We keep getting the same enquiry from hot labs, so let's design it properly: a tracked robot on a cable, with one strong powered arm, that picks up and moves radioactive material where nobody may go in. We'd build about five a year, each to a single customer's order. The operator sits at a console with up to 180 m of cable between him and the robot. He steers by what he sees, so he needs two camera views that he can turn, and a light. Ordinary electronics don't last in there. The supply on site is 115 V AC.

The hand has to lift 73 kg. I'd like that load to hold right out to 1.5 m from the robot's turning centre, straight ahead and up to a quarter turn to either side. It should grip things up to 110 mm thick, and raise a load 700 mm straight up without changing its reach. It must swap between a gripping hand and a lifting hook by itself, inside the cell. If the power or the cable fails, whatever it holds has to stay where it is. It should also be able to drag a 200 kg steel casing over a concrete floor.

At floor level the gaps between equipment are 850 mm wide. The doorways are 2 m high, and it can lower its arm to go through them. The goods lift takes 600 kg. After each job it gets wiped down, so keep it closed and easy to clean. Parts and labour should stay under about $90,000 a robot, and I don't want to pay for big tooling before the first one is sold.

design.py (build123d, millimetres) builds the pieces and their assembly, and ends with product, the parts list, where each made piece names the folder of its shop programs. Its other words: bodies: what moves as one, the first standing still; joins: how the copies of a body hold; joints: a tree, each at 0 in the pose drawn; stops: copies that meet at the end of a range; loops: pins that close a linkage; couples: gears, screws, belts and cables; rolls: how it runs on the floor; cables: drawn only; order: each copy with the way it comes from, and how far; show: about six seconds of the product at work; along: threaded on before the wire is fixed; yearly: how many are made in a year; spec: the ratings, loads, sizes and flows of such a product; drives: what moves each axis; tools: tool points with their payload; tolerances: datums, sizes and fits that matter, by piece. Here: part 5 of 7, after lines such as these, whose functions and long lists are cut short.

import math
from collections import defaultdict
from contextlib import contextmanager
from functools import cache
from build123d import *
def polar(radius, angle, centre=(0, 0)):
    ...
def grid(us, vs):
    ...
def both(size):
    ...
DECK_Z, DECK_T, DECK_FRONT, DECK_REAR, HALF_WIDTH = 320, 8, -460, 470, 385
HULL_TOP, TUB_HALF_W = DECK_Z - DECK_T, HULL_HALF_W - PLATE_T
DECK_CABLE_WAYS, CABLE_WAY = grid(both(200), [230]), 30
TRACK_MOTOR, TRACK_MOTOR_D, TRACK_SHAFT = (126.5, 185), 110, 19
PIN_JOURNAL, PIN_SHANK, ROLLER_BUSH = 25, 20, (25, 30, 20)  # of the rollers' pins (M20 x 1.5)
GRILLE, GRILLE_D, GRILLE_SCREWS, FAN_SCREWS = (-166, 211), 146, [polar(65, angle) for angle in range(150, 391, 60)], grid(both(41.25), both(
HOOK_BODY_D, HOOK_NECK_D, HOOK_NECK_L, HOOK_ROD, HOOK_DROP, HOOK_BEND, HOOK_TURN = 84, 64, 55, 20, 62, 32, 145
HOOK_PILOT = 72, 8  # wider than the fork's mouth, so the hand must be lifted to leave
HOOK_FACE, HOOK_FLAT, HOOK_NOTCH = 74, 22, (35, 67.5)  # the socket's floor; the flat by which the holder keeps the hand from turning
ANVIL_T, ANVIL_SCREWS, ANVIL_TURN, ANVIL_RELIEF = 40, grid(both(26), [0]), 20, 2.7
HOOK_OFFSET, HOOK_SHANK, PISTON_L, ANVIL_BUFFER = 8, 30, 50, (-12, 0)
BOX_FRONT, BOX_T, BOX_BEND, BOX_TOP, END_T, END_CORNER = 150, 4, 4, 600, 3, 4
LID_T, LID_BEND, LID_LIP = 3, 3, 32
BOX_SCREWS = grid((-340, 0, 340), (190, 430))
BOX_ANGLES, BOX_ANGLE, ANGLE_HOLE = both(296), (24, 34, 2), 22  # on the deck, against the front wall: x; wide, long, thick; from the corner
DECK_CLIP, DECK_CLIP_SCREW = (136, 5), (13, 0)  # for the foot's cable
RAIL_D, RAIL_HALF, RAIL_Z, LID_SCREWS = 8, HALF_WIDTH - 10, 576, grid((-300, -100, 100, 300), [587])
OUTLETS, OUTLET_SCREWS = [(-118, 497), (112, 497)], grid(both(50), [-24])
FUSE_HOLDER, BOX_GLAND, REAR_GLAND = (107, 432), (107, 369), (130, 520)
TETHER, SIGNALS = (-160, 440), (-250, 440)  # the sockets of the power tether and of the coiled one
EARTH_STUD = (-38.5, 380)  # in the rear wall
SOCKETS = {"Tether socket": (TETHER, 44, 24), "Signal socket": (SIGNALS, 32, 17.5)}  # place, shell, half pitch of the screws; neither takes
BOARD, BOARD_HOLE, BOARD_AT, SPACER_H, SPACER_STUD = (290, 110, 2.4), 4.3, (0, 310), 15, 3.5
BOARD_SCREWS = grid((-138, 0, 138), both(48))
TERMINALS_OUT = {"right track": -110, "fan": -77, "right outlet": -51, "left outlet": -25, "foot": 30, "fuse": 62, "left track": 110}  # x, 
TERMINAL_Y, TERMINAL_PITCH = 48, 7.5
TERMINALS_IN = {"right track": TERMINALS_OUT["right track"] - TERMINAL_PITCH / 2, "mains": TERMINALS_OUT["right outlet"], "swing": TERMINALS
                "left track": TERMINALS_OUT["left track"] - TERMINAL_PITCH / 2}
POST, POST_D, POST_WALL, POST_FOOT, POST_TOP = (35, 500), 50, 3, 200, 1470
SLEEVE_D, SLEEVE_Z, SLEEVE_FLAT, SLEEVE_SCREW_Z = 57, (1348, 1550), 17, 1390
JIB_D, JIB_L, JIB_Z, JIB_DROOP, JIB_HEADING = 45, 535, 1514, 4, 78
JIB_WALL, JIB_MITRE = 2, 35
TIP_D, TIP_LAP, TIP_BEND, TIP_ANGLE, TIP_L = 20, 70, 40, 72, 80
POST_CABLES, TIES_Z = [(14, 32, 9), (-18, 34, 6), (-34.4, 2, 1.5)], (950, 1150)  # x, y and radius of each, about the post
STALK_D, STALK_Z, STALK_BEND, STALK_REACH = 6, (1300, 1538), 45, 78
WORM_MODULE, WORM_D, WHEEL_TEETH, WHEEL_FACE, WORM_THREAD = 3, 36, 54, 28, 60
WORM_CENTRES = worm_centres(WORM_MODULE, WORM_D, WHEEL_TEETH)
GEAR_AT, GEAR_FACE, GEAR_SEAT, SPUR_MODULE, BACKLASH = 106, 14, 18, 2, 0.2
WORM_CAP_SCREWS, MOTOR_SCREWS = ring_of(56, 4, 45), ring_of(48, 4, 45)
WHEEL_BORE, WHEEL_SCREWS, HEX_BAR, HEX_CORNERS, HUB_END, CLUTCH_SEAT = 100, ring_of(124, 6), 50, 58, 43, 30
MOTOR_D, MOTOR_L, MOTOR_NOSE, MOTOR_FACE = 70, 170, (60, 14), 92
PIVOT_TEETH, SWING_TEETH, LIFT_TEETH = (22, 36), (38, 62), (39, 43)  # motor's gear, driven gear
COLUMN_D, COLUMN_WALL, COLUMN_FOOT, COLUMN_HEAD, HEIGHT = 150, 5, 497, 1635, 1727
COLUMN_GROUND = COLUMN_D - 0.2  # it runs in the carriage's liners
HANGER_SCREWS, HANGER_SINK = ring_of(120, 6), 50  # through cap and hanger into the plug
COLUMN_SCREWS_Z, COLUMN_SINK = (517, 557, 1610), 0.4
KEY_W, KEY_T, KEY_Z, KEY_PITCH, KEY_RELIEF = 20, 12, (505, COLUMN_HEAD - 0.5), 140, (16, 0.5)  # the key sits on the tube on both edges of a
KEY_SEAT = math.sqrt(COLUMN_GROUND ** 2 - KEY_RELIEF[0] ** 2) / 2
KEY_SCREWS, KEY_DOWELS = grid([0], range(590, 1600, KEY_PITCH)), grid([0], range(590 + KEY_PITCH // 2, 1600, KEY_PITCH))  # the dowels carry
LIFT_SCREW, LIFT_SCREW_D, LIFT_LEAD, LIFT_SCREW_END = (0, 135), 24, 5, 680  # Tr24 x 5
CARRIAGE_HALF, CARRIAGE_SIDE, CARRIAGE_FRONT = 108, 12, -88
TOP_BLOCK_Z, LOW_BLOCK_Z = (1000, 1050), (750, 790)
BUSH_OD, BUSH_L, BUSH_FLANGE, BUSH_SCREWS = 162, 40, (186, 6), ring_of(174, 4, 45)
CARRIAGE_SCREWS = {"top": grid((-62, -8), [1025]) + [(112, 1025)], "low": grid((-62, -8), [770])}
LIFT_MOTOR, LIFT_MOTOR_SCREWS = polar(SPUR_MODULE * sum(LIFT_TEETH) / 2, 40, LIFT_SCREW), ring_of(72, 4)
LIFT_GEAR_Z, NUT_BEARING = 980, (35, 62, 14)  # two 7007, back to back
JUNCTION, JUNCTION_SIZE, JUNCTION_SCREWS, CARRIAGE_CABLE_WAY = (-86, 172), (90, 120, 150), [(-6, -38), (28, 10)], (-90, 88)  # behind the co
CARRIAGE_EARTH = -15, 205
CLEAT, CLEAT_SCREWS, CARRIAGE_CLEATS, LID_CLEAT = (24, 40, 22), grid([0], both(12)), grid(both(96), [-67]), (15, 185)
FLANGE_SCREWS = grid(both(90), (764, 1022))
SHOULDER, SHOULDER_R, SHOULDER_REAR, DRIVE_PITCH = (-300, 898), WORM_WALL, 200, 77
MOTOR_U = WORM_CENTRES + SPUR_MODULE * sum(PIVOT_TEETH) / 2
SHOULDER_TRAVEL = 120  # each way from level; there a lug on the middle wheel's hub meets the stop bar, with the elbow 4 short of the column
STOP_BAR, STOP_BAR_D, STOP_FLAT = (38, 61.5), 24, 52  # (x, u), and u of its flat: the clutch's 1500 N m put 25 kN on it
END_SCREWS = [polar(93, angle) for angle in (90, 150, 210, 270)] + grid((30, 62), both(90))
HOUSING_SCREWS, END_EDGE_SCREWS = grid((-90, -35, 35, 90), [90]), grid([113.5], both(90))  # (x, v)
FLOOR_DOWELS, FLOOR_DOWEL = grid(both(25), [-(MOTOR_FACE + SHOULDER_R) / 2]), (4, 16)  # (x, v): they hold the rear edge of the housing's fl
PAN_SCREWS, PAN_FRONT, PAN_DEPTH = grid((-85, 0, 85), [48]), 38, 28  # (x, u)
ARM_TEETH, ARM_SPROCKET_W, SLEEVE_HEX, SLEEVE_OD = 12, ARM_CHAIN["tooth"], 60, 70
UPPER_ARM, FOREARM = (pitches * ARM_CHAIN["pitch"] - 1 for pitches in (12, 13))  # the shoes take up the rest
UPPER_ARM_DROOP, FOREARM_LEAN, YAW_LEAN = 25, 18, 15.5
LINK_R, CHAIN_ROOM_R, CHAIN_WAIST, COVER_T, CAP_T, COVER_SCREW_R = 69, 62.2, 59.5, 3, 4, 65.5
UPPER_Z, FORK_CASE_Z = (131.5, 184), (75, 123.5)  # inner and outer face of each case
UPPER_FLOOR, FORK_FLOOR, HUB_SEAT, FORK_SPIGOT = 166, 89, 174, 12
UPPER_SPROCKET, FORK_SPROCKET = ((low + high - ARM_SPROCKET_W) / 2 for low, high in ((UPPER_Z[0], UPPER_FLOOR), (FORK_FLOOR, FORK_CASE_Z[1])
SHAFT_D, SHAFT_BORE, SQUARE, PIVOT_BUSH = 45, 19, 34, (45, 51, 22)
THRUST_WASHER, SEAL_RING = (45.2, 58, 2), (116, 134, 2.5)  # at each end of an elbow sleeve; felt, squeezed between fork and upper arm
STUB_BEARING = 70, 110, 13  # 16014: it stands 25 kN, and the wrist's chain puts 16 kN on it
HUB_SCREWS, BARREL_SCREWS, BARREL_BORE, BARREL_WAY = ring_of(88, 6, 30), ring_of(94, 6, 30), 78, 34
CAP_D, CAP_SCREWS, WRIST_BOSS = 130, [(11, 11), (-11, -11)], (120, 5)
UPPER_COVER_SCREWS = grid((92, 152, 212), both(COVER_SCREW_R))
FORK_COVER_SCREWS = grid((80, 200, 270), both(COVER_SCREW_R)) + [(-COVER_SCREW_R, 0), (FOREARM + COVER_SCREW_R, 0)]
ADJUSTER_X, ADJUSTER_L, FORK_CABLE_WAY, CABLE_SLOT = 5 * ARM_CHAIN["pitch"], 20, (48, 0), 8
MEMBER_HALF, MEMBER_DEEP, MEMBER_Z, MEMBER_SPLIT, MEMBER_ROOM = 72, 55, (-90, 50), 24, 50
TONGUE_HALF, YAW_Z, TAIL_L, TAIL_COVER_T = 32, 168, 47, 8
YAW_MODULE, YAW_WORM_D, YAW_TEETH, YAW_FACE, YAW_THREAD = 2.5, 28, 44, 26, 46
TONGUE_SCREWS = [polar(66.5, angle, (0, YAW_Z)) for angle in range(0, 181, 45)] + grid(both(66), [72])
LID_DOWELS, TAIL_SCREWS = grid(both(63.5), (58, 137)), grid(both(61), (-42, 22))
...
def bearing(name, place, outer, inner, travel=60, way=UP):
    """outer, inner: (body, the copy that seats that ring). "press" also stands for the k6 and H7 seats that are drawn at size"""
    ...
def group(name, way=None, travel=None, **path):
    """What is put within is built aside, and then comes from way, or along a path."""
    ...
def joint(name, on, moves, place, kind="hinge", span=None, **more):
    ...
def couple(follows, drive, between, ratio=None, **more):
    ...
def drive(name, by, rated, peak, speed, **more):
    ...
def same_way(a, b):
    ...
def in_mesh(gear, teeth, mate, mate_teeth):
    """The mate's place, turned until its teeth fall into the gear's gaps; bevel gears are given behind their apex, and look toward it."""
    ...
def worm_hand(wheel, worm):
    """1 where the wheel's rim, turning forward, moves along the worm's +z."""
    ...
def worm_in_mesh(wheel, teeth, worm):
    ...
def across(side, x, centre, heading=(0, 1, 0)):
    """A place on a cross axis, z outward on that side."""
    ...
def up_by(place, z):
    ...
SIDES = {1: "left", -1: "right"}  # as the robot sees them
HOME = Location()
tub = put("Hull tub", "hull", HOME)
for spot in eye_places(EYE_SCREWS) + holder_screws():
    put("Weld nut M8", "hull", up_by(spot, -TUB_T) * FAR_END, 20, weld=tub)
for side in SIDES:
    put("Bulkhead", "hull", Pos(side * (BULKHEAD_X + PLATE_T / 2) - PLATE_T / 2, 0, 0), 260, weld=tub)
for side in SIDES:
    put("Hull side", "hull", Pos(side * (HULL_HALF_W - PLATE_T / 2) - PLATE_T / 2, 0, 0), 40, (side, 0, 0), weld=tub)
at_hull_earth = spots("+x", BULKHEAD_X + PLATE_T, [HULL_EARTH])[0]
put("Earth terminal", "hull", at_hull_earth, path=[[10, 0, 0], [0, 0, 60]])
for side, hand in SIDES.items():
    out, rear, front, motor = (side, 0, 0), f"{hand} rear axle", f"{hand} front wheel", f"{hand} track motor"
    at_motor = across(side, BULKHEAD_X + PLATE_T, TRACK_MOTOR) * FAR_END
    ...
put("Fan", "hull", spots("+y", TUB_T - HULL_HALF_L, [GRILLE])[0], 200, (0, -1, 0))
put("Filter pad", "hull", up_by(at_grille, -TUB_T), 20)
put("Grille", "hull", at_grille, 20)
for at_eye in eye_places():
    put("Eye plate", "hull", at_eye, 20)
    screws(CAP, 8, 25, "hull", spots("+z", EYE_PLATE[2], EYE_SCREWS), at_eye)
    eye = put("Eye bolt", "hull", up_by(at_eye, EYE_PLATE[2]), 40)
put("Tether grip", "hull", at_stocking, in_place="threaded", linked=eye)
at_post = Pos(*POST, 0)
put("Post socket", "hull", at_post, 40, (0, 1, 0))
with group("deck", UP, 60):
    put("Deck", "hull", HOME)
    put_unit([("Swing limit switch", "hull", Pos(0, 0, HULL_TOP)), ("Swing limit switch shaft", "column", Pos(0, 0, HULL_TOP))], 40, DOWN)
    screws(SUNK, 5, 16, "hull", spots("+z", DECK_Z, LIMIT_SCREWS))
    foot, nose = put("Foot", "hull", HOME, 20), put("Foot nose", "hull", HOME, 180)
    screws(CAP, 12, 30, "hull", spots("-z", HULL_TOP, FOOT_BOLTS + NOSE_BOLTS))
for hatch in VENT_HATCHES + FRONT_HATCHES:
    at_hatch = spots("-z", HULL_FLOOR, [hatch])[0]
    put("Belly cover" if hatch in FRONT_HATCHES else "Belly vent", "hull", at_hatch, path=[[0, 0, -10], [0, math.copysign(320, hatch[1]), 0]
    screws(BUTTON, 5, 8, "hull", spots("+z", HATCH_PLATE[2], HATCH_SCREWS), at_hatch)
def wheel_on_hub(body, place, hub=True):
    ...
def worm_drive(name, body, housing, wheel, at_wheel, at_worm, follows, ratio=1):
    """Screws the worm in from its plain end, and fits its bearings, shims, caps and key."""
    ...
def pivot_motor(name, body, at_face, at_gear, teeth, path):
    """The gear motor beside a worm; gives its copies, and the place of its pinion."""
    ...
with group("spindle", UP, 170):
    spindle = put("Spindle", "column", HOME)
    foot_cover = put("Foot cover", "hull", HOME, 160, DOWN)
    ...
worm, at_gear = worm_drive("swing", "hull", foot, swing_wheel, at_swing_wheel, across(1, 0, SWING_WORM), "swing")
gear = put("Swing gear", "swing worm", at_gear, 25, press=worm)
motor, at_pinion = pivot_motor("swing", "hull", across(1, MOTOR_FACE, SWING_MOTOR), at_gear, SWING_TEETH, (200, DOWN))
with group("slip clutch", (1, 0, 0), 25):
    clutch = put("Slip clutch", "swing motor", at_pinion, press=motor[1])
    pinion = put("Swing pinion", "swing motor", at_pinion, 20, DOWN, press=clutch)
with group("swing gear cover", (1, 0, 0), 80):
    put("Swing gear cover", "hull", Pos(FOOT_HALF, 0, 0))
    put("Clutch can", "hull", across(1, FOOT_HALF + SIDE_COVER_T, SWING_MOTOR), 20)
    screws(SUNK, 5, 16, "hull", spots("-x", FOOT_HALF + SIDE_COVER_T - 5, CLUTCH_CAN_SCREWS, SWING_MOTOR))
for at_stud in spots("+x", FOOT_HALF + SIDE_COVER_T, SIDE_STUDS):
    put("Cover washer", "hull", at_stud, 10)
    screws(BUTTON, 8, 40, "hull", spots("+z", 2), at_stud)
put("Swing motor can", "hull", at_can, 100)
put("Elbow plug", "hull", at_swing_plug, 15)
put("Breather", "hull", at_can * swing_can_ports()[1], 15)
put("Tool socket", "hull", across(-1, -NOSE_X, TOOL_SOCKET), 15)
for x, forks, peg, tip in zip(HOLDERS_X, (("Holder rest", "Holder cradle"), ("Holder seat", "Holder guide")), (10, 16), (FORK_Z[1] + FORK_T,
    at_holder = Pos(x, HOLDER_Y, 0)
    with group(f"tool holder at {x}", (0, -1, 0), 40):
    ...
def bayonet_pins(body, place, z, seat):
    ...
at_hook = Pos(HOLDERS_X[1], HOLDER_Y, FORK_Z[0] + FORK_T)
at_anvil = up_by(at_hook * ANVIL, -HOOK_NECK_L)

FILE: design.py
with group("hook hand", path=[[0, 0, HOOK_PILOT[1] + 1], [0, -120, 0]]):
    hook_body = put("Hook body", "hull", at_hook, rests=seat)
    bayonet_pins("hull", at_hook, HOOK_FACE + BAYONET_DEPTH, hook_body)
    piston = put("Hook piston", "hook", at_hook * ANVIL, 160, DOWN)
    put("Grip nut", "hook", up_by(at_hook, PISTON_TOP) * FAR_END, 20, DOWN)
    with group("anvil", DOWN, 10):
        anvil = put("Hook anvil", "hull", at_anvil)
        buffer = put("Buffer", "hull", at_anvil * Pos(*ANVIL_BUFFER), 10, glue=anvil)
    screws(CAP, 6, 30, "hull", spots("-z", -ANVIL_T, ANVIL_SCREWS), at_anvil, 24)
    hook = put("Hook", "hook", at_anvil * Pos(HOOK_OFFSET, 0, -ANVIL_T), 80, DOWN)
    put("Dowel 6x32", "hook", at_hook * ANVIL * spots("-y", 16, [(HOOK_OFFSET, HOOK_PIN_Z)])[0], 55, press=piston)
HOOK_STROKE = HOOK_DROP + math.sqrt((HOOK_BEND - HOOK_ROD / 2) ** 2 - (HOOK_BEND - HOOK_ROD / 2 - 0.25 - ANVIL_RELIEF) ** 2)
joint("hook", "hull", "hook", at_hook, "slide", (0, HOOK_STROKE), holds_by="load")  # on the wrist, the grip drive shuts it on its anvil
stops += [{"joint": "hook", "at": 0, "between": [piston, buffer]}, {"joint": "hook", "at": HOOK_STROKE, "between": [hook, anvil]}]

# Rear box
with group("rear box", UP, 320):
    shell = put("Box shell", "hull", HOME)
    for side in SIDES:
        put("Box end", "hull", Pos(side * (HALF_WIDTH - END_T / 2) - END_T / 2, 0, 0), 20, (side, 0, 0), weld=shell)
    for at_outlet in spots("-y", BOX_FRONT, OUTLETS):
        put("Outlet", "hull", at_outlet, 45)
        screws(BUTTON, 4, 8, "hull", spots("+z", 4, OUTLET_SCREWS), at_outlet)
    for name, lock_nut, at_port in zip(("Fuse holder", "Cable gland", "Large cable gland"), ("Lock nut", "Lock nut", "Large lock nut"),
                                       spots("-y", BOX_FRONT, [FUSE_HOLDER, BOX_GLAND]) + spots("+y", DECK_REAR, [REAR_GLAND])):
        put(name, "hull", at_port, 15)
        put(lock_nut, "hull", up_by(at_port, -BOX_T) * FAR_END, path=[way_of(at_port, (0, 0, -45)), [0, 0, 260]])
    for name, (socket, _, pitch) in SOCKETS.items():
        put(name, "hull", spots("+y", DECK_REAR, [socket])[0], 35)
        screws(BUTTON, 4, 8, "hull", spots("+y", DECK_REAR + 4, grid(both(pitch), both(pitch)), socket))
    for spot in spots("+z", DECK_Z, DECK_CABLE_WAYS):
        put("Grommet", "hull", spot, 20, DOWN, snap=shell)
    at_earth = spots("-y", DECK_REAR - BOX_T, [EARTH_STUD])[0]
    put("Earth terminal", "hull", at_earth, path=[[0, -10, 0], [0, 0, 260]])
    screws(BUTTON, 4, 6, "hull", spots("+z", 1), at_earth, aside=(0, 0, 260))
    for at_spacer in spots("+z", DECK_Z + BOX_T, BOARD_SCREWS, BOARD_AT):
        put("Board spacer", "hull", at_spacer, 300)
screws(BUTTON, 6, 12, "hull", spots("+z", DECK_Z + BOX_T, BOX_SCREWS))
for x in BOX_ANGLES:
    put("Box angle", "hull", Pos(x, BOX_FRONT, DECK_Z), 20)
    screws(BUTTON, 5, 10, "hull", ANGLE_SCREWS, Pos(x, BOX_FRONT, DECK_Z))
put("Deck clip", "hull", Pos(*DECK_CLIP, DECK_Z), 20)
screws(BUTTON, 5, 10, "hull", spots("+z", DECK_Z + 2, [DECK_CLIP_SCREW], DECK_CLIP))
at_board = Pos(*BOARD_AT, DECK_Z + BOX_T + SPACER_H)
put("Terminal board", "hull", at_board, 280)
screws(BUTTON, 4, 8, "hull", spots("+z", BOARD[2], BOARD_SCREWS), at_board)
put("Box lid", "hull", HOME, 50)
put("Cleat", "hull", Pos(*LID_CLEAT, BOX_TOP + LID_T), 20)
screws(SUNK, 4, 25, "hull", spots("+z", BOX_TOP + LID_T + CLEAT[2], CLEAT_SCREWS, LID_CLEAT))
with group("lid rail", (0, -1, 0), 20):
    rail = put("Lid rail", "hull", Pos(0, BOX_FRONT - LID_T - RAIL_D / 2, RAIL_Z))
    for at_clamp in spots("-y", BOX_FRONT - LID_T, LID_SCREWS):
        put("Lid clamp", "hull", at_clamp, 15, weld=rail)
screws(CAP, 4, 25, "hull", spots("-y", BOX_FRONT - LID_T - 14, LID_SCREWS))

# Cable post
post = put("Post", "hull", at_post, 420)
screws(GRUB, 10, 20, "hull", spots("+y", POST_D / 2 + 20, [(0, 260)]), at_post)
at_head = at_post * Rot(0, 0, JIB_HEADING)
at_jib = at_head * Pos(SLEEVE_FLAT, 0, JIB_Z) * Rot(0, JIB_DROOP, 0)
at_tip = at_jib * Pos(JIB_L + 16, 0, (TIP_D - JIB_D) / 2 + JIB_WALL)
at_stalk = at_post * Rot(0, 0, 190) * Pos((SLEEVE_D + STALK_D) / 2, 0, 0)
with group("jib", UP, 190):
    head = put("Post sleeve", "hull", at_head)
    jib = put("Jib", "hull", at_jib, 30, (1, 0, 0), weld=head)
    put("Jib gusset", "hull", at_head, 40, (0, 0, -1), weld=[head, jib])
    put("Jib tip", "hull", at_tip, 80, (1, 0, 0), weld=jib)
    put("Microphone stalk", "hull", at_stalk, 20, (1, 0, 0), weld=head)
    put("Weld nut M6", "hull", at_head * radial(SLEEVE_D / 2, SLEEVE_SCREW_Z, [-70])[0], 15, weld=head)
screws(CAP, 6, 10, "hull", radial(POST_D / 2 + 10, SLEEVE_SCREW_Z, [-70]), at_head)
for z in TIES_Z:
    put("Cable tie", "hull", up_by(at_post, z), in_place="tied", tie=post)
at_microphone = at_stalk * Pos(STALK_REACH, 0, STALK_Z[1])
put("Microphone", "hull", at_microphone, 20, (1, 0, 0))
screws(GRUB, 4, 10, "hull", MICROPHONE_SCREW, at_microphone, 15 - STALK_D / 2 - 10)

# Column and carriage
with group("column", UP, 100):
    column = put("Column", "column", HOME)
    key = put("Column key", "column", Pos(0, KEY_SEAT, 0), 10, (0, 1, 0))
    screws(SUNK, 5, 20, "column", spots("+y", KEY_SEAT + KEY_T, KEY_SCREWS))
    for at_dowel in spots("+y", KEY_SEAT + KEY_T - 18, KEY_DOWELS):
        put("Dowel 8x18", "column", at_dowel, 25, press=[key, column])
screws(SUNK, 6, 16, "column", column_screws(COLUMN_GROUND / 2, COLUMN_SCREWS_Z[:2]), sink=COLUMN_SINK)
at_nut = Pos(*LIFT_SCREW, LIFT_GEAR_Z)
at_lift_motor = Pos(*LIFT_MOTOR, TOP_BLOCK_Z[1]) * FAR_END
at_lift_pinion = in_mesh(at_nut, LIFT_TEETH[1], up_by(at_lift_motor, TOP_BLOCK_Z[1] - LIFT_GEAR_Z - GEAR_FACE), LIFT_TEETH[0])

with group("carriage", UP, 950):
    top = put("Carriage top", "carriage", HOME)
    put("Carriage side", "carriage", Pos(CARRIAGE_HALF, 0, 0), 20, (1, 0, 0))
    put("Carriage bottom", "carriage", HOME, 240, (-1, 0, 0))
    put("Carriage side", "carriage", Pos(-CARRIAGE_HALF - CARRIAGE_SIDE, 0, 0), 20, (-1, 0, 0))
    for normal, side in (("+x", 1), ("-x", -1)):
        screws(CAP, 8, 25, "carriage", spots(normal, side * (CARRIAGE_HALF + CARRIAGE_SIDE), sum(CARRIAGE_SCREWS.values(), [])))
    for at_bush in (Pos(0, 0, TOP_BLOCK_Z[1]), Pos(0, 0, LOW_BLOCK_Z[0]) * Rot(0, 180, 0)):
        bush = put("Carriage bush", "carriage", at_bush, 50)
        put("Bush liner", "carriage", at_bush, 50, glue=bush)
        put("Column wiper", "carriage", at_bush, 10, glue=bush)
        screws(SUNK, 5, 16, "carriage", spots("+z", BUSH_FLANGE[1], BUSH_SCREWS), at_bush)
    lift_motor = put_unit([("Lift motor", "carriage", at_lift_motor), ("Lift motor shaft", "lift motor", up_by(at_lift_pinion, LIFT_GEAR_Z + GEAR_FACE - TOP_BLOCK_Z[1]))], 90, DOWN)
    screws(CAP, 6, 30, "carriage", spots("-z", TOP_BLOCK_Z[0], LIFT_MOTOR_SCREWS, LIFT_MOTOR), sink=30)
    pinion = put("Lift pinion", "lift motor", at_lift_pinion, 30, press=lift_motor[1])
    with group("lift nut", DOWN, 70):
        nut = put("Lift nut", "lift nut", at_nut)
        gear = put("Lift nut gear", "lift nut", at_nut, 60, press=nut)
        bearing("Bearing 7007", Pos(*LIFT_SCREW, TOP_BLOCK_Z[0]), ("carriage", top), ("lift nut", nut), 70)
    at_clip = Pos(*LIFT_SCREW, TOP_BLOCK_Z[1])
    bearing("Bearing 7007", up_by(at_clip, -NUT_BEARING[2]), ("carriage", top), ("lift nut", nut), 30)  # with the circlip, it holds the nut when the arm presses down
    put("Circlip 35", "lift nut", up_by(at_clip, 1.5), 15, snap=nut)
    put("Junction box", "carriage", Pos(*JUNCTION, TOP_BLOCK_Z[1]), 20)
    screws(CAP, 6, 30, "carriage", spots("-z", TOP_BLOCK_Z[0], JUNCTION_SCREWS, JUNCTION), sink=30)
    for cleat in CARRIAGE_CLEATS:
        put("Cleat", "carriage", Pos(*cleat, TOP_BLOCK_Z[1]), 20)
        screws(SUNK, 4, 30, "carriage", spots("+z", TOP_BLOCK_Z[1] + CLEAT[2], CLEAT_SCREWS, cleat))
    at_carriage_earth = Pos(*CARRIAGE_EARTH, TOP_BLOCK_Z[1])
    put("Earth terminal", "carriage", at_carriage_earth, 10)
    screws(BUTTON, 4, 8, "carriage", spots("+z", 1), at_carriage_earth)
lift_screw = put("Lift screw", "column", Pos(*LIFT_SCREW, 0), 1000)
put("Column plug", "column", HOME, 50)
screws(SUNK, 6, 16, "column", column_screws(COLUMN_GROUND / 2, COLUMN_SCREWS_Z[2:]), sink=COLUMN_SINK)
put("Screw hanger", "column", Pos(0, 0, COLUMN_HEAD), 60)
put("Column cap", "column", HOME, 30)
screws(CAP, 8, 60, "column", spots("+z", HEIGHT, HANGER_SCREWS), sink=HANGER_SINK)
put("Nut M16", "column", Pos(*LIFT_SCREW, RIB_TOP), 30)
LIFT_RANGE = COLUMN_FOOT - LOW_BLOCK_Z[0] + BUSH_FLANGE[1], COLUMN_HEAD - TOP_BLOCK_Z[1] - BUSH_FLANGE[1]
joint("lift", "column", "carriage", Pos(0, 0, SHOULDER[1]), "slide", LIFT_RANGE)
stops += [{"joint": "lift", "at": LIFT_RANGE[0], "between": ["Carriage bush-2", spindle]}, {"joint": "lift", "at": LIFT_RANGE[1], "between": ["Carriage bush-1", "Screw hanger-1"]}]
joint("lift nut", "carriage", "lift nut", at_nut)
joint("lift motor", "carriage", "lift motor", Pos(*LIFT_MOTOR, LIFT_GEAR_Z))
couple("lift nut", "lift", [nut, lift_screw], 360 / LIFT_LEAD, unit=True)
couple("lift motor", "lift nut", [pinion, gear], -LIFT_TEETH[1] / LIFT_TEETH[0])
drive("lift", lift_motor, 5500, 6500, 9.7)  # 14 N m x 43/39 on Tr24 x 5 gives 6000 N; at full reach it needs 2650 N for the weight and 1500 N for the liners' friction of 0.08

# Shoulder: the middle drive turns the upper arm, the outer ones the chains to elbow and wrist
ELBOW = polar(UPPER_ARM, 180 + UPPER_ARM_DROOP, SHOULDER)
WRIST = polar(FOREARM, 90 + FOREARM_LEAN, ELBOW)
UPPER = {side: across(side, 0, SHOULDER, (0, *polar(1, 180 + UPPER_ARM_DROOP))) for side in SIDES}
FORE = {side: across(side, 0, ELBOW, (0, *polar(1, 90 + FOREARM_LEAN))) for side in SIDES}
SLEEVES = {1: "elbow sleeve", -1: "wrist sleeve"}
at_shoulder, wheels, sleeves = Pos(0, *SHOULDER), {}, {}


def bushed(name, body, place, start):
    hub = put(name, body, place)
    put("Pivot bush", body, up_by(place, start), 30, DOWN, press=hub)
    put("Pivot bush", body, up_by(place, SLEEVE_END - PIVOT_BUSH[2]), 30, press=hub)
    return hub


with group("shoulder", (0, -1, 0), 40):
    housing = put("Shoulder housing", "carriage", at_shoulder)
    with group("shoulder shaft", (1, 0, 0), 320):
        put("Pivot shaft", "upper arm", UPPER[1])
        shoulder_hub, at_wheel = put("Shoulder hub", "upper arm", UPPER[1], 230), UPPER[1] * SHOULDER_WHEEL_TURN
        screws(GRUB, 8, 16, "upper arm", radial(HEX_BAR / 2 + 16, 35, [90]), UPPER[1])
        wheels[0] = put("Worm wheel", "upper arm", at_wheel, 220, DOWN), at_wheel
        screws(CAP, 8, 30, "upper arm", spots("-z", -WHEEL_FACE / 2, WHEEL_SCREWS), at_wheel, 9)
    stop_bar = put("Stop bar", "carriage", at_shoulder * Pos(*STOP_BAR), 210, DOWN, press=housing)
    for side, body in SLEEVES.items():
        at_wheel = up_by(UPPER[side], DRIVE_PITCH) * FAR_END
        with group(body, (side, 0, 0), 160):
            sleeves[side] = bushed("Shoulder sleeve", body, UPPER[side], SLEEVE_START)
            wheels[side] = wheel_on_hub(body, at_wheel, hub=False), at_wheel
        at_end = across(side, 0, SHOULDER)
        with group(f"{SIDES[side]} shoulder end", (side, 0, 0), 100):
            end = put("Shoulder end", "carriage", at_end)
            bearing("Bearing 6914", up_by(at_end, 100), ("carriage", end), (body, sleeves[side]), 30, DOWN)
        screws(SUNK, 5, 20, "carriage", spots("+z", CARRIAGE_HALF + CARRIAGE_SIDE, END_SCREWS), at_end)
        joint(body, "carriage", body, across(1, side * DRIVE_PITCH, SHOULDER))
    pivot_motors = {}
    for side, name, follows in ((0, "shoulder", "shoulder"), (1, "elbow", "elbow sleeve"), (-1, "wrist pitch", "wrist sleeve")):
        at_worm = at_shoulder * Pos(side * DRIVE_PITCH, WORM_CENTRES, 0) * FAR_END
        worm, at_gear = worm_drive(name, "carriage", housing, *wheels[side], at_worm, follows, same_way(wheels[side][1], UPPER[1]))
        gear = put("Pivot gear", f"{name} worm", at_gear, 25, press=worm)
        at_face = at_shoulder * Pos(side * DRIVE_PITCH, MOTOR_U, -MOTOR_FACE) * FAR_END
        pivot_motors[name], at_pinion = pivot_motor(name, "carriage", at_face, at_gear, PIVOT_TEETH, (80, (0, -1, 0)))
        pinion = put("Pivot pinion", f"{name} motor", at_pinion, 25, press=pivot_motors[name][1])
        couple(f"{name} motor", f"{name} worm", [pinion, gear], -PIVOT_TEETH[1] / PIVOT_TEETH[0])
    for at_dowel in spots("+y", SHOULDER_REAR - FLOOR_DOWEL[1] / 2, FLOOR_DOWELS):
        put("Dowel 4x16", "carriage", at_shoulder * at_dowel, 20, press=housing)
    put("Shoulder flange", "carriage", HOME, 20, (0, 1, 0))
    screws(SUNK, 8, 25, "carriage", spots("+y", CARRIAGE_FRONT, HOUSING_SCREWS, (0, SHOULDER[1])))
    screws(SUNK, 5, 25, "carriage", end_edge_screws())
screws(SUNK, 10, 25, "carriage", spots("-y", SHOULDER[0] + SHOULDER_REAR, FLANGE_SCREWS))
at_pan = up_by(at_shoulder, -SHOULDER_R)
put("Shoulder pan", "carriage", at_pan, 40, DOWN)
screws(SUNK, 5, 35, "carriage", spots("-z", -PAN_DEPTH, PAN_SCREWS), at_pan)

# Forearm, with the pitch member in its fork
at_member = Pos(0, *WRIST)
at_hand = at_member * Pos(0, 0, YAW_Z) * Rot(0, YAW_LEAN, 0)
at_yaw_shaft = at_hand * frame((0, 0, 0), (0, -1, 0))
at_yaw_gears = at_member * Pos(0, 0, YAW_Z) * HALF_TURN * Rot(0, YAW_TILT, 0)
at_yaw_worm = at_yaw_gears * across(1, 0, (0, YAW_WORM_T))
sprockets, chains, elbow_sleeves = {}, {}, {}


def shoes(body, place, sprocket, peg):
    """peg: 1 where the case's floor lies outward of the chain, -1 where inward."""
    for spot in adjusters(sprocket, SHOE_BACK):
        put("Chain shoe", body, place * frame(point(spot), way_of(spot, DOWN), (peg * way_of(spot)[1], 0, 0)), 45, (0, peg, 0))


def adjusting_screws(body, place, sprocket):
    screws(GRUB, 8, ADJUSTER_L, body, adjusters(sprocket, SHOE_BACK + ADJUSTER_L), place)


with group("forearm", (0, -1, 0), 250):
    put("Elbow barrel", "forearm", FORE[1])
    stubs = {side: across(side, 0, WRIST) for side in SIDES}
    for side in SIDES:
        if side < 0:
            put("Pivot shaft", "upper arm", UPPER[1] * Pos(UPPER_ARM, 0, 0), 310, DOWN)
        with group(f"{SIDES[side]} fork", (side, 0, 0), 130):
            case = put("Fork case", "forearm", FORE[side])
            put("Pivot bush", "forearm", up_by(FORE[side], FORK_FLOOR - 24), 40, DOWN, press=case)
            bearing("Bearing 16014", up_by(stubs[side], STUB_SHOULDER - STUB_BEARING[2]), ("forearm", case), ("pitch member", f"Wrist stub-{2 - (side > 0)}"), 30, DOWN)
    screws(SUNK, 8, 30, "forearm", spots("+z", FORK_FLOOR, BARREL_SCREWS), FORE[-1])
    drive_plate = put("Elbow drive plate", "forearm", FORE[1], 100)
    screws(CAP, 8, 45, "forearm", spots("+z", FORK_FLOOR + 14, BARREL_SCREWS), FORE[1])
    with group("pitch member", (0, -1, 0), 200):
        member = put("Pitch member", "pitch member", at_member)
        for at_hub in (at_member, at_member * HALF_TURN):
            hub = put("Pitch hub", "pitch member", at_hub, 30, (1, 0, 0))
            screws(SUNK, 8, 20, "pitch member", spots("+x", MEMBER_HALF, PITCH_HUB_SCREWS), at_hub)
            for at_dowel in spots("+x", MEMBER_ROOM + 1, PITCH_HUB_DOWELS):
                put("Dowel 10x20", "pitch member", at_hub * at_dowel, 30, press=[hub, member])
    for side in SIDES:
        put("Stub spacer", "pitch member", up_by(stubs[side], MEMBER_HALF), 160, (-1, 0, 0))
        stub = put("Wrist stub", "pitch member", stubs[side], 80)
        put("Stub washer", "pitch member", up_by(stubs[side], MEMBER_ROOM - 4), 100, (1, 0, 0))
        screws(SUNK, 5, 16, "pitch member", spots("-z", MEMBER_ROOM - 4, CAP_SCREWS), stubs[side])
    sprockets["wrist"] = put("Arm sprocket", "pitch member", up_by(stubs[-1], FORK_SPROCKET), 40, press=stub)
for side, body in ((1, "forearm"), (-1, "wrist idler")):
    put("Thrust washer", "forearm", up_by(FORE[side], FORK_FLOOR), 100)
    with group(f"{SIDES[side]} elbow sleeve", (side, 0, 0), 110):
        elbow_sleeves[side] = bushed("Elbow sleeve", body, FORE[side], ELBOW_START)
        if side < 0:
            sprockets["idler"] = put("Arm sprocket", body, up_by(FORE[side], FORK_SPROCKET), 40, DOWN, press=elbow_sleeves[side])
    if side < 0:
        shoes("forearm", FORE[side], FORK_SPROCKET, -1)
        chains[0] = put("Forearm chain", "forearm", up_by(FORE[side], FORK_SPROCKET + ARM_SPROCKET_W / 2), in_place="wound")
        adjusting_screws("forearm", FORE[side], FORK_SPROCKET)
    else:
        joins.append([elbow_sleeves[side], drive_plate, "press"])
        screws(GRUB, 8, 8, "forearm", adjusters(FORK_SPROCKET), FORE[side])  # this fork has no chain: they only shut the holes
    with group(f"{SIDES[side]} fork cover", (side, 0, 0), 80):
        cover = put("Fork cover", "forearm", FORE[side])
        put("Fork boss", "forearm", FORE[side] * Pos(FOREARM, 0, FORK_CASE_Z[1] + COVER_T), 10, weld=cover)
    screws(SUNK, 3, 10, "forearm", spots("+z", FORK_CASE_Z[1] + COVER_T, FORK_COVER_SCREWS), FORE[side])
    put("Elbow seal", "forearm", up_by(FORE[side], FORK_CASE_Z[1] + COVER_T), 70, glue=cover)
    put("Upper arm cover", "upper arm", UPPER[side], 70)
    sprockets[side] = (put("Arm sprocket", body, up_by(FORE[side], UPPER_SPROCKET), 60, press=elbow_sleeves[side]),
                       put("Arm sprocket", SLEEVES[side], up_by(UPPER[side], UPPER_SPROCKET), 60, press=sleeves[side]))
    put("Thrust washer", "upper arm", up_by(FORE[side], UPPER_FLOOR - THRUST_WASHER[2]), 40)
    chains[side] = put("Upper arm chain", "upper arm", up_by(UPPER[side], UPPER_SPROCKET + ARM_SPROCKET_W / 2), in_place="wound")
    shoes("upper arm", UPPER[side], UPPER_SPROCKET, 1)
    with group(f"{SIDES[side]} upper arm", (side, 0, 0), 70):
        put("Upper arm case", "upper arm", UPPER[side])
        for end in ARM_ENDS:
            put("Arm hub", "upper arm", UPPER[side] * end, 30)
            screws(SUNK, 8, 16, "upper arm", spots("-z", UPPER_FLOOR, HUB_SCREWS), UPPER[side] * end)
    for edge in SIDES:
        screws(SUNK, 3, 10, "upper arm", spots("-z", UPPER_Z[0] - COVER_T, [p for p in UPPER_COVER_SCREWS if p[1] * edge > 0]), UPPER[side], aside=way_of(UPPER[side], (-20, 120 * edge, 0)))
    adjusting_screws("upper arm", UPPER[side], UPPER_SPROCKET)
    for x in (0, UPPER_ARM):
        put("Pivot cap", "upper arm", UPPER[side] * Pos(x, 0, UPPER_Z[1]), 10)
        screws(SUNK, 5, 16, "upper arm", spots("+z", UPPER_Z[1] + CAP_T, CAP_SCREWS, (x, 0)), UPPER[side])
ELBOW_FOLD = 90 + UPPER_ARM_DROOP - FOREARM_LEAN
SHOULDER_RANGE = [end - UPPER_ARM_DROOP for end in both(SHOULDER_TRAVEL)]
joint("shoulder", "carriage", "upper arm", across(1, 0, SHOULDER), span=SHOULDER_RANGE)
stops += [{"joint": "shoulder", "at": angle, "between": [shoulder_hub, stop_bar]} for angle in SHOULDER_RANGE]
joint("elbow", "upper arm", "forearm", across(1, 0, ELBOW), span=(ELBOW_FOLD - 120, ELBOW_FOLD + 120))
joint("wrist pitch", "forearm", "pitch member", across(1, 0, WRIST), span=(FOREARM_LEAN - 150, FOREARM_LEAN + 150))
joint("wrist idler", "forearm", "wrist idler", across(1, -UPPER_SPROCKET, ELBOW))
couple("elbow sleeve", "elbow", list(sprockets[1][::-1]), 1, belt=chains[1])
couple("wrist idler", "wrist pitch", [sprockets["idler"], sprockets["wrist"]], 1, belt=chains[0])
couple("wrist sleeve", "wrist idler", list(sprockets[-1][::-1]), 1, belt=chains[-1])
# The chains take the outer links' moments back to the housing: at full reach and load the three wheels carry 420, 370 and 640 N m.
# Each drive gives 30 N m x 36/22 x 0.97 x 54 x 0.31 for the worm, and moves at 4.5 degrees a second under that load.
# At the shoulder's stop, and where link meets link, the clutch slips at the peak. For elbow and wrist that keeps the chains to 17.3 kN, of 18.6 allowed.
# The shoulder's 1500 N m can still put 31 kN on the elbow's chain, where the upper arm meets the forearm: its clutch must be set to 850 too.
drive("shoulder", pivot_motors["shoulder"], 790, 1500, 6)
drive("elbow", pivot_motors["elbow"], 790, 850, 6, **{"with": "shoulder"})
drive("wrist pitch", pivot_motors["wrist pitch"], 790, 850, 6, **{"with": "elbow"})

# Side pivot
at_yaw_bush = [at_member * place for place in spots("-y", -TONGUE_HALF, [(0, YAW_Z)]) + spots("+y", TONGUE_HALF, [(0, YAW_Z)])]
put("Yaw bush", "pitch member", at_yaw_bush[0], 20, press=member)
at_turned_worm = worm_in_mesh(at_yaw_shaft, YAW_TEETH, at_yaw_worm)
at_bevel_gear = up_by(at_turned_worm, BEVEL_APEX) * FAR_END
at_yaw_motor = at_yaw_gears * Pos(BEVEL_APEX, 0, YAW_MOTOR_T)
at_motor_shaft = in_mesh(up_by(at_bevel_gear, -BEVEL_FACE), BEVEL_TEETH[1], at_yaw_motor, BEVEL_TEETH[0])
with group("yaw drive", (0, 1, 0), 120):
    gear_frame = put("Yaw gear frame", "pitch member", at_yaw_gears)
    put("Roller bush", "pitch member", up_by(at_yaw_motor, YAW_PINION_BACK - ROLLER_BUSH[2] - YAW_MOTOR_T), 90, press=gear_frame)
    yaw_motor = put_unit([("Yaw motor", "pitch member", at_yaw_motor), ("Yaw motor shaft", "yaw motor", at_motor_shaft)], 40, DOWN)
    screws(CAP, 5, 16, "pitch member", spots("+z", YAW_FRAME_FLANGE, MOTOR_SCREWS), at_yaw_motor, clear=75)
    pinion = put("Bevel pinion", "yaw motor", up_by(at_motor_shaft, YAW_WORM_T - YAW_MOTOR_T), 100)
    gear = put("Bevel gear", "yaw worm", at_bevel_gear, path=[way_of(at_yaw_gears, (0, 0, 70))])
    with group("yaw worm", way_of(at_yaw_worm, DOWN), 130):
        worm = put("Yaw worm", "yaw worm", at_turned_worm, press=gear)
        put("Key 6x6x25", "yaw worm", up_by(at_turned_worm, YAW_KEY_S), 10, (1, 0, 0))
    for at_end in (up_by(at_yaw_worm, YAW_SEATS[0]) * FAR_END, up_by(at_yaw_worm, YAW_SEATS[1])):
        bearing("Bearing 32004", at_end, ("pitch member", gear_frame), ("yaw worm", worm), 25)
        put("Support washer", "pitch member", up_by(at_end, YAW_BEARING[2]), 15)
    with group("yaw shaft", way_of(at_yaw_gears), 40):
        put("Yaw shaft", "wrist", at_yaw_shaft)
        wheel = put("Yaw wheel", "wrist", at_yaw_shaft, 70)
        screws(GRUB, 6, 12, "wrist", radial(HEX_BAR / 2 + 12, YAW_SCREW_Z, [90]), at_yaw_shaft)
for at_dowel in spots("+y", MEMBER_SPLIT - 10.5, LID_DOWELS):
    put("Dowel 8x18", "pitch member", at_member * at_dowel, 20, press=member)
with group("pitch member lid", (0, 1, 0), 40):
    lid = put("Pitch member lid", "pitch member", at_member)
    put("Yaw bush", "pitch member", at_yaw_bush[1], 20, press=lid)
screws(SUNK, 4, 16, "pitch member", spots("+y", TONGUE_HALF, TONGUE_SCREWS), at_member)
put("Pitch member cover", "pitch member", at_member, 20, (0, 1, 0))
screws(SUNK, 4, 16, "pitch member", spots("+y", MEMBER_DEEP, MEMBER_COVER_SCREWS), at_member)
at_tail = up_by(at_member, MEMBER_Z[0])
put("Pitch member tail", "pitch member", at_tail, path=[[0, 0, -70], [0, -200, 0]])
put("Tail cover", "pitch member", up_by(at_tail, -TAIL_L), 20, DOWN)
screws(SUNK, 6, 70, "pitch member", spots("-z", -TAIL_L - TAIL_COVER_T, TAIL_SCREWS), at_tail)
joint("wrist yaw", "pitch member", "wrist", at_hand * frame((0, 0, 0), (0, 1, 0)), span=(-90 - YAW_LEAN, 90 - YAW_LEAN))
joint("yaw worm", "pitch member", "yaw worm", at_yaw_worm)
couple("yaw worm", "wrist yaw", [worm, wheel], worm_hand(at_yaw_shaft, at_yaw_worm) * YAW_TEETH)
joint("yaw motor", "pitch member", "yaw motor", at_yaw_motor)
couple("yaw motor", "yaw worm", [pinion, gear], BEVEL_TEETH[1] / BEVEL_TEETH[0])
drive("wrist yaw", yaw_motor, 720, 870, 6)  # 30 N m x 28/16 x 0.97 x 44 x 0.33 for the worm, against 480 N m at full extension and load

# Wrist
for at_cheek in (at_hand, at_hand * HALF_TURN):
    put("Wrist cheek", "wrist", at_cheek, 20, (0, 1, 0))
at_screw, at_pinion = (at_hand * Pos(0, side * WRIST_DRIVE_Y, 0) for side in SIDES)
at_pinion = in_mesh(at_hand, ROLL_TEETH[1], at_pinion, ROLL_TEETH[0])


def small_motor(name, body, shaft_body, at_face, at_shaft):
    copies = put_unit([(f"{name} motor", body, at_face), (f"{name} motor shaft", shaft_body, at_shaft)], 20, DOWN)
    screws(SUNK, 4, 20, body, spots("+z", THRUST_WALL[1], WRIST_MOTOR_SCREWS), at_face)
    return copies


def screw_drive(name, body, at_screw, face, length):
    """A lead screw between two needle thrust bearings, and its motor."""
    own, at_face = f"{name.lower()} screw", up_by(at_screw, face)
    thrust = lambda place, way: put_unit([("Thrust bearing cage", body, place), ("Thrust bearing washer", own, place)], length, way)
    with group(own, way_of(at_screw, DOWN), length):
        screw = put(f"{name} screw", own, at_screw)
        thrust(up_by(at_face, THRUST_WALL[0]) * FAR_END, DOWN)
    motor = small_motor(name, body, own, at_face, at_face)
    joins.append([motor[1], screw, "press"])
    thrust(up_by(at_face, THRUST_WALL[1]), UP)
    put("Screw lock nut", own, up_by(at_face, SCREW_NUT_Z), length)
    return screw, motor


with group("wrist base", way_of(at_hand), 130):
    base = put("Wrist base", "wrist", at_hand)
    at_roll_motor = at_hand * Pos(*WRIST_DRIVES[0], BASE_Z[0])
    put("Pinion bush", "wrist", at_roll_motor, 50, press=base)
    roll_motor = small_motor("Roll", "wrist", "roll pinion", at_roll_motor, up_by(at_pinion, BASE_Z[0]))
    extension_screw, extension_motor = screw_drive("Extension", "wrist", at_screw, BASE_Z[0], 230)
screws(SUNK, 6, 25, "wrist", spots("+z", BASE_FLOOR, on_both_cheeks(CHEEK_SCREWS_IN)), at_hand)
screws(CAP, 6, 60, "wrist", spots("+z", BASE_Z[1], on_both_cheeks(CHEEK_SCREWS_OUT)), at_hand)
for at_cheek in (at_hand, at_hand * HALF_TURN):
    put("Cheek cover", "wrist", at_cheek * Pos(0, CHEEK_Y[1], 0), 10, (0, 1, 0))
    screws(BUTTON, 4, 10, "wrist", spots("+y", CHEEK_Y[1] + 3, CHEEK_COVER_SCREWS), at_cheek)
for at_dowel in spots("+z", BASE_Z[1] - 8, WRIST_DOWELS):
    put("Dowel 6x16", "wrist", at_hand * at_dowel, 20, press=base)
with group("wrist housing", way_of(at_hand), 190):
    housing = put("Wrist housing", "wrist", at_hand)
    for at_dowel in spots("+z", HOUSING_TOP - 8, WRIST_CAP_DOWELS):
        put("Dowel 6x16", "wrist", at_hand * at_dowel, 20, press=housing)
for side in SIDES:
    screws(CAP, 6, 60, "wrist", spots("-z", BASE_Z[0], [p for p in WRIST_SCREWS if p[1] * side > 0]), at_hand, aside=(0, side * 120, 0))
pinion = put("Roll pinion", "roll pinion", at_pinion, 230, press=roll_motor[1])
with group("wrist tube", way_of(at_hand), 170):
    tube = put("Wrist tube", "hand", at_hand)
    at_lock = at_hand * Pos(*LOCK, TUBE_Z[1])
    joins.append([put_unit([("Lock plunger", "hand", at_lock), ("Lock plunger pin", "hand", at_lock)], 30)[0], tube, "press"])
    gear = put("Roll gear", "hand", at_hand, 55, DOWN, press=tube)
    with group("grip drive", way_of(at_hand, DOWN), 220):
        put("Grip motor plate", "hand", at_hand, press=tube)
        grip_screw, grip_motor = screw_drive("Grip", "hand", at_hand, GRIP_PLATE_Z[0], 110)
    put("Circlip 60", "hand", up_by(at_hand, GRIP_PLATE_Z[0]), 115, DOWN, snap=tube)  # a sleeve pushes it in over the motor
    with group("yoke", way_of(at_hand, DOWN), 45):
        yoke = put("Extension yoke", "yoke", at_hand)
        for z, way in zip(YOKE_BEARINGS_Z, (DOWN, UP)):
            bearing("Bearing 61814", up_by(at_hand, z), ("yoke", yoke), ("hand", tube), 30, way)
        for at_pad in (at_hand, at_hand * HALF_TURN):
            put("Yoke pad", "yoke", up_by(at_pad, YOKE_Z[0]), 10, (1, 0, 0), glue=yoke)
        nut = put("Extension nut", "yoke", at_screw, 40)
    put("Circlip 70", "hand", up_by(at_hand, YOKE_BEARINGS_Z[0]), 15, DOWN, snap=tube)
    slip_ring = put_unit([("Slip ring stator", "yoke", up_by(at_hand, YOKE_Z[0])), ("Slip ring rotor", "hand", up_by(at_hand, YOKE_Z[0]))], 30, DOWN)
    joins.append([slip_ring[1], tube, "press"])
    screws(SUNK, 3, 10, "yoke", spots("-z", YOKE_Z[0] - 3, SLIP_RING_SCREWS), at_hand)
with group("wrist cap", way_of(at_hand), 100):
    cap = put("Wrist cap", "wrist", at_hand)
    put("Wrist bush", "wrist", up_by(at_hand, WRIST_BOSS_TOP - TUBE_WIPER - WRIST_BUSH[1]), 30, press=cap)
    put("Tube wiper", "wrist", up_by(at_hand, WRIST_BOSS_TOP - TUBE_WIPER), 10, press=cap)
    for name, at_drive in (("Pinion top bush", at_pinion), ("Screw top bush", at_screw)):
        put(name, "wrist", up_by(at_drive, HOUSING_TOP), 15, DOWN, press=cap)
screws(CAP, 5, 20, "wrist", spots("+z", WRIST_CAP_TOP, WRIST_CAP_SCREWS), at_hand)
joint("extension", "wrist", "yoke", at_hand, "slide", (-EXTENDED, EXTENSION - EXTENDED))
stops += [{"joint": "extension", "at": -EXTENDED, "between": [nut, "Screw lock nut-1"]}, {"joint": "extension", "at": EXTENSION - EXTENDED, "between": [nut, cap]}]

joint("wrist roll", "yoke", "hand", at_hand)
joint("extension screw", "wrist", "extension screw", at_screw)
joint("roll pinion", "wrist", "roll pinion", at_pinion)
couple("extension screw", "extension", [extension_screw, nut], -360 / EXTEND_LEAD, unit=True)
couple("roll pinion", "wrist roll", [pinion, gear], -ROLL_TEETH[1] / ROLL_TEETH[0])
# With the payload level at full extension, the PTFE of bush and pads carries 4.9 and 4.2 kN: at 0.08 that costs 730 N to slide and 15 N m to roll.
drive("extension", extension_motor, 2000, 2600, 3.3)  # 2000 N take 2.6 N m, and the clutch slips at 3.3
drive("wrist roll", roll_motor, 45, 70, 42, brake=True)  # unpowered, the brake holds until the clutch slips at the peak

# Hand
rod_height = lambda lean: PIVOT_Z - CRANK_X * math.tan(math.radians(lean - LEVER_RISE))
SHUT_LEAN = math.degrees(math.asin((CRANK_X - JAW_FACE) / FINGER_LINK))
GRIP_RANGE = [z - rod_height(FINGER_LEAN) for z in (rod_height(SHUT_LEAN), OPEN_Z + ROD_L)]  # the jaws open to 130
at_rod = up_by(at_hand, rod_height(FINGER_LEAN))
FINGERS = {"front": at_hand, "rear": at_hand * HALF_TURN}
leaning = lambda at_finger, x: at_finger * Pos(x, 0, PIVOT_Z) * Rot(0, -FINGER_LEAN, 0)
pin_through = lambda place, length: place * frame((0, -length / 2, 0), (0, 1, 0))
with group("finger hand", way_of(at_hand), 80):
    palm = put("Palm", "hand", at_hand)
    buffers = [put("Buffer", "hand", at_hand * spot, 10, glue=palm) for spot in spots("-z", SPIGOT_Z, BUFFERS)]
    with group("cranks", way_of(at_hand), 120):
        pull = put("Grip rod", "grip rod", at_rod)
        for name, at_finger in FINGERS.items():
            put("Finger crank", f"{name} crank", leaning(at_finger, CRANK_X), 30, (0, 1, 0))
        put("Dowel 5x22", "grip rod", pin_through(at_rod, 22), 30, press=pull)
    nut = put("Grip nut", "grip rod", up_by(at_rod, -ROD_L), 20, DOWN)
bayonet_pins("hand", at_hand, TUBE_Z[1] - BAYONET_DEPTH, palm)
joint("grip", "hand", "grip rod", at_rod, "slide", GRIP_RANGE)
stops.append({"joint": "grip", "at": GRIP_RANGE[1], "between": [nut, buffers[0]]})
joint("grip screw", "hand", "grip screw", at_hand)
couple("grip screw", "grip", [grip_screw, nut], -360 / GRIP_LEAD, unit=True)
drive("grip", grip_motor, 2300, 3500, 4)
for name, at_finger in FINGERS.items():
    at_crank, at_link = leaning(at_finger, CRANK_X), leaning(at_finger, LINK_X)
    at_jaw = up_by(at_crank, FINGER_LINK) * Rot(0, FINGER_LEAN, 0)
    put("Finger link", f"{name} link", at_link, 40)
    jaw = put("Jaw", f"{name} jaw", at_jaw, 30)
    for at_pin, body, seat in ((at_crank, "hand", palm), (at_link, "hand", palm), (at_jaw, f"{name} jaw", jaw), (up_by(at_link, FINGER_LINK), f"{name} jaw", jaw)):
        put("Dowel 6x32", body, pin_through(at_pin, 32), 40, press=seat)
    joint(f"{name} crank", "hand", f"{name} crank", pin_through(at_crank, 0))
    joint(f"{name} link", "hand", f"{name} link", pin_through(at_link, 0))
    joint(f"{name} jaw", f"{name} crank", f"{name} jaw", pin_through(at_jaw, 0))
    axis = way_of(at_finger, (0, 1, 0))
    loops += [{"between": [f"{name} link", f"{name} jaw"], "at": point(up_by(at_link, FINGER_LINK)), "axis": axis},
              {"between": [f"{name} crank", "grip rod"], "type": "slot", "at": point(at_rod), "axis": axis, "along": way_of(at_crank * Rot(0, LEVER_RISE, 0), (1, 0, 0))}]


def boom_cheek(body, place):
    copy = put("Boom cheek", body, place, 15)
    screws(SUNK, 6, 20, body, spots("+z", CHEEK_T, BOOM_CHEEK_SCREWS), place)
    return copy


# Booms, heads and cameras
BOOMS = {}
for side, hand in SIDES.items():
    pose, root, link, end = BOOM_POSE[side], f"{hand} boom root", f"{hand} boom link", f"{hand} boom end"
    at_bracket = Pos(side * BOOM_AXIS[0], BOOM_AXIS[1], BOOM_Z) * Rot(0, 0, 90 - 90 * side)
    at_root = at_bracket * Rot(0, 0, -side * pose["swing"])
    at_link = at_root * Pos(BOOM_ROOT, 0, 0) * Rot(0, pose["droop"], 0)
    at_end = at_link * Pos(BOOM_LINK, 0, 0) * Rot(0, -pose["droop"], 0)
    at_plate = at_end * Pos(BOOM_END, 0, END_R)
    at_pan = Pos(*point(at_plate, 0, 0, HEAD_PLATE[1])) * Rot(0, 0, pose["pan"])
    at_tilt = up_by(at_pan, TILT_Z) * Rot(pose["tilt"], 0, 0)
    at_tray = up_by(at_tilt, CRADLE_TOP)
    at_camera = at_tray * Pos(side * CAMERA_X, 0, TRAY_T)
    with group(f"{hand} boom bracket", (side, 0, 0), 20):
        bracket = put("Boom bracket", "carriage", at_bracket)
        for at_ear in (up_by(at_bracket, EAR_GAP) * FAR_END, up_by(at_bracket, -EAR_GAP)):
            put("Boom bush", "carriage", at_ear, 30, press=bracket)
    screws(CAP, 8, 25, "carriage", spots("+x", BRACKET_BACK + 14, BRACKET_SCREWS), at_bracket)
    copy = put("Boom root", root, at_root, 130, (1, 0, 0))
    at_motor_plug = up_by(at_bracket, EAR_GAP + EAR_T + MOTORS["boom"]["body"][0][1])
    motor = put_unit([("Boom motor", "carriage", up_by(at_bracket, EAR_GAP + EAR_T) * FAR_END), ("Boom motor shaft", root, up_by(at_root, EAR_GAP + EAR_T) * FAR_END),
                      ("Boom motor plug", "carriage", at_motor_plug)], 160, DOWN)[:2]
    screws(CAP, 5, 16, "carriage", spots("+z", EAR_GAP + EAR_T + 6, BOOM_MOTOR_SCREWS), at_bracket)
    put("Dowel 8x60", root, pin_through(at_root, 60), 70, (0, 0, -side), press=copy)
    beam = put("Boom link", link, at_link * (HOME if side > 0 else Pos(BOOM_LINK, 0, 0) * HALF_TURN) * frame((0, 0, 0), (0, 1, 0)), 130, (side, 0, 0))
    put("Cable clip", link, at_link * frame((BOOM_LINK / 2, side * (BOOM_WEB - BOOM_T / 2), 0), (0, side, 0)), 50, glue=beam)
    root_pin = put("Dowel 8x60", root, pin_through(at_root * Pos(ROOT_STOP[0], 0, ROOT_STOP[1]), 60), 70, (0, 0, -side), press=copy)
    with group(end, way_of(at_end, (0, 1, 0)), 70):
        block = put("Boom end", end, at_end)
        for at_dowel in spots("+y", -30, BOOM_DOWELS):
            put("Dowel 6x60", end, at_end * at_dowel, 70, press=block)
        cheek = boom_cheek(end, at_end * spots("+y", BOOM_T / 2)[0])
        end_pin = put("Dowel 8x55", end, pin_through(at_end * Pos(-STOP_R, 0, 0), 55), 20, DOWN)
    boom_cheek(end, at_end * spots("-y", -BOOM_T / 2)[0])
    put("Head plate", end, at_plate, 10)
    screws(SUNK, 6, 20, end, spots("+z", HEAD_PLATE[1], HEAD_PLATE_SCREWS), at_plate)
    for at_pivot, body in ((at_link, root), (at_end, end)):
        at_front = at_pivot * frame((0, 0, 0), (0, -side, 0))
        screws(CAP, 12, 80, body, spots("+z", BOOM_HALF), at_front)
        put("Nut M12", body, up_by(at_front * FAR_END, BOOM_HALF), 25)
    at_base = up_by(at_plate, HEAD_PLATE[1])
    head = put_unit([("Head base", end, at_base), ("Head stop ring", end, at_base), ("Head body", f"{hand} head", at_pan), ("Head cradle", f"{hand} camera", at_tilt)], 20)
    for spot in HEAD_SCREWS:
        screws(CAP, 6, 16, end, spots("-z", 0, [spot]), at_plate, aside=way_of(at_plate, (0, math.copysign(60, spot[1]), 0)))
    used, spare = boom_ports()[::side]
    at_plug = at_end * used * Rot(0, 0, 150 if side > 0 else 180)
    put("Elbow plug", end, at_plug, 15)
    put("Blanking plug", end, at_end * spare, 15)
    with group(f"{hand} camera", way_of(at_tray), 20):
        put("Camera tray", f"{hand} camera", at_tray)
        at_turret = at_camera * frame((0, CAMERA_ENDS[0], CAMERA_AXIS), (0, -1, 0))
        turret = put_unit([("Camera", f"{hand} camera", at_camera), ("Lens turret", f"{hand} camera", at_turret),
                           ("Camera plugs", f"{hand} camera", at_camera * frame((0, CAMERA_ENDS[1], CAMERA_AXIS), (0, 1, 0), (-1, 0, 0)))], 20)[1]
        screws(SUNK, 6, 16, f"{hand} camera", spots("-z", -TRAY_T, CAMERA_SCREWS), at_camera)
        if side < 0:
            put("Lens cap", f"{hand} camera", up_by(at_turret * LENSES[0][0], LENSES[0][1]), 15, press=turret)
            at_lamp = at_tray * Pos(LAMP_X, 0, TRAY_T)
            put("Lamp", f"{hand} camera", at_lamp, 20)
            screws(SUNK, 6, 16, f"{hand} camera", spots("-z", -TRAY_T, CAMERA_SCREWS), at_lamp)
    screws(SUNK, 6, 16, f"{hand} camera", spots("+z", TRAY_T, [p for p in TRAY_SCREWS if p[0] * side < 0]), at_tray, clear=220)
    forward = -side * pose["swing"]
    joint(f"{hand} boom swing", "carriage", root, at_root, span=sorted(-side * a - forward for a in (-45, 85)))
    for name, on, moves, at_pivot, sign, clamp, pin in (("lift", root, link, at_link, 1, copy, root_pin), ("knuckle", link, end, at_end, -1, cheek, end_pin)):
        span = sorted(sign * (droop - pose["droop"]) for droop in BOOM_DROOP)
        joint(f"{hand} boom {name}", on, moves, pin_through(at_pivot, 0), span=span, holds_by=[clamp, beam])  # the M12 bolt holds 350 N m against 105
        stops += [{"joint": f"{hand} boom {name}", "at": angle, "between": [beam, pin]} for angle in span]
    joint(f"{hand} pan", end, f"{hand} head", at_pan, span=both(170))
    joint(f"{hand} tilt", f"{hand} head", f"{hand} camera", at_tilt * across(1, 0, (0, 0)), span=(-45 - pose["tilt"], 45 - pose["tilt"]))
    drive(f"{hand} boom swing", motor, 40, 70, 6, brake=True)
    drive(f"{hand} pan", [head[0], head[2]], 20, 35, 6)
    drive(f"{hand} tilt", head[2:], 20, 35, 6)
    BOOMS[side] = dict(root=at_root, port=at_end * used, tray=at_tray, link=at_link, end=at_end, plug=at_plug, motor=at_motor_plug, pan=at_pan, camera=at_camera)

# ---------------------------------------------------------------- cables where they run inside


def cable(diameter, *legs, bend=None, finish="black rubber"):
    """Each leg is a body, a place, and corners in that place's coordinates; the corners are rounded."""
    corners = [(body, Vector(point(place, *corner))) for body, place, *listed in legs for corner in listed]
    spans = [b[1] - a[1] for a, b in zip(corners, corners[1:])]
    slopes = [0, *[math.tan(math.radians(a.get_angle(b)) / 2) for a, b in zip(spans, spans[1:])], 0]
    room = [span.length / max(a + b, 1e-6) for span, a, b in zip(spans, slopes, slopes[1:])]
    through = [(*corners[0], spans[0])]
    for k, (body, corner) in enumerate(corners[1:-1]):
        reach = slopes[k + 1] * min(bend or 3.3 * diameter, room[k], room[k + 1])
        through += [(body, corner - spans[k].normalized() * reach, spans[k]), (body, corner + spans[k + 1].normalized() * reach, spans[k + 1])]
    through.append((*corners[-1], spans[-1]))
    kept = [station for station, after in zip(through, through[1:]) if (station[1] - after[1]).length > 1] + through[-1:]
    cables.append({"d": diameter, "finish": finish,
                   "through": [[body, [round(v, 2) for v in at], [round(v, 3) for v in way.normalized()]] for body, at, way in kept]})


def coil(radius, first, last, start, end, step=45):
    """Corners that wind about z, from the angle first at the height start to last at end."""
    count = round(abs(last - first) / step)
    return [(*polar(radius, first + (last - first) * k / count), start + (end - start) * k / count) for k in range(count + 1)]


def terminal(row, name, rise, shift=0):
    """A lead that leaves a terminal of the board, and rises beside it."""
    x, out = row[name] + shift, 1 if row is TERMINALS_IN else -1
    return "hull", at_board, (x, out * TERMINAL_Y, 7), (x, out * (TERMINAL_Y + 36), 7), (x, out * (TERMINAL_Y + 36), rise)


def backward(leg):
    return *leg[:2], *leg[:1:-1]


# In the rear box and the hull
at_socket, at_signals = (Pos(x, DECK_REAR - 25, z) for x, z in (TETHER, SIGNALS))
for k, name in enumerate(TERMINALS_IN):
    x, z = polar(13, 200 + 50 * k)
    rise = TETHER[1] - at_board.position.Z + z
    cable(6, ("hull", at_socket, (x, 0, z), (x, -25 - 7 * (3 - k), z)), backward(terminal(TERMINALS_IN, name, rise)))
earth = TERMINALS_IN["mains"] + TERMINAL_PITCH
cable(2.5, ("hull", at_board, (earth, TERMINAL_Y, 7), (earth, TERMINAL_Y + 80, 7)), ("hull", at_earth, (0, -22, 12), (0, -7, 0.5)), finish="green and yellow plastic")
for side, hand in SIDES.items():
    way = side * DECK_CABLE_WAYS[1][0], DECK_CABLE_WAYS[1][1]
    cable(7, terminal(TERMINALS_OUT, f"{hand} track", 65),
          ("hull", HOME, (way[0], way[1] + 5, 403), (way[0], way[1] + 5, 275), (way[0], TRACK_MOTOR[0], 290), (way[0], TRACK_MOTOR[0], TRACK_MOTOR[1] + 52.5)))
    cable(6, terminal(TERMINALS_OUT, f"{hand} outlet", OUTLETS[0][1] - at_board.position.Z), ("hull", HOME, (OUTLETS[side > 0][0], BOX_FRONT + 78, OUTLETS[0][1]), (OUTLETS[side > 0][0], BOX_FRONT + 36, OUTLETS[0][1])))
cable(5, terminal(TERMINALS_OUT, "fan", 85), ("hull", HOME, (-202, 223, 423), (-202, 223, 302), (GRILLE[0], -432, 302), (GRILLE[0], -432, GRILLE[1] + 46)))
cable(2.5, terminal(TERMINALS_OUT, "left track", 45, 2 * TERMINAL_PITCH), ("hull", HOME, (196, 224, 384), (196, 224, 295)), ("hull", at_hull_earth, (25, 0, 14), (7, 0, 0.5)), finish="green and yellow plastic")
cable(5, ("hull", HOME, (0, 60, HULL_TOP - 35), (0, 120, HULL_TOP - 35), (0, 250, 258), (-150, 250, 258), (-193.5, 228, 258), (-193.5, 228, 445)), ("hull", at_signals, (0, -85, -8), (0, 0, -8)))
cable(8, ("hull", at_signals, (0, 0, 10), (0, -35, 10)), ("hull", at_socket, (-14, -35, 10), (-14, 0, 10)))
for shift in both(2.5):
    cable(3, terminal(TERMINALS_OUT, "fuse", FUSE_HOLDER[1] - at_board.position.Z + shift, shift), ("hull", Pos(FUSE_HOLDER[0], BOX_FRONT, FUSE_HOLDER[1] + shift), (0, 45, 0), (0, 9, 0)))
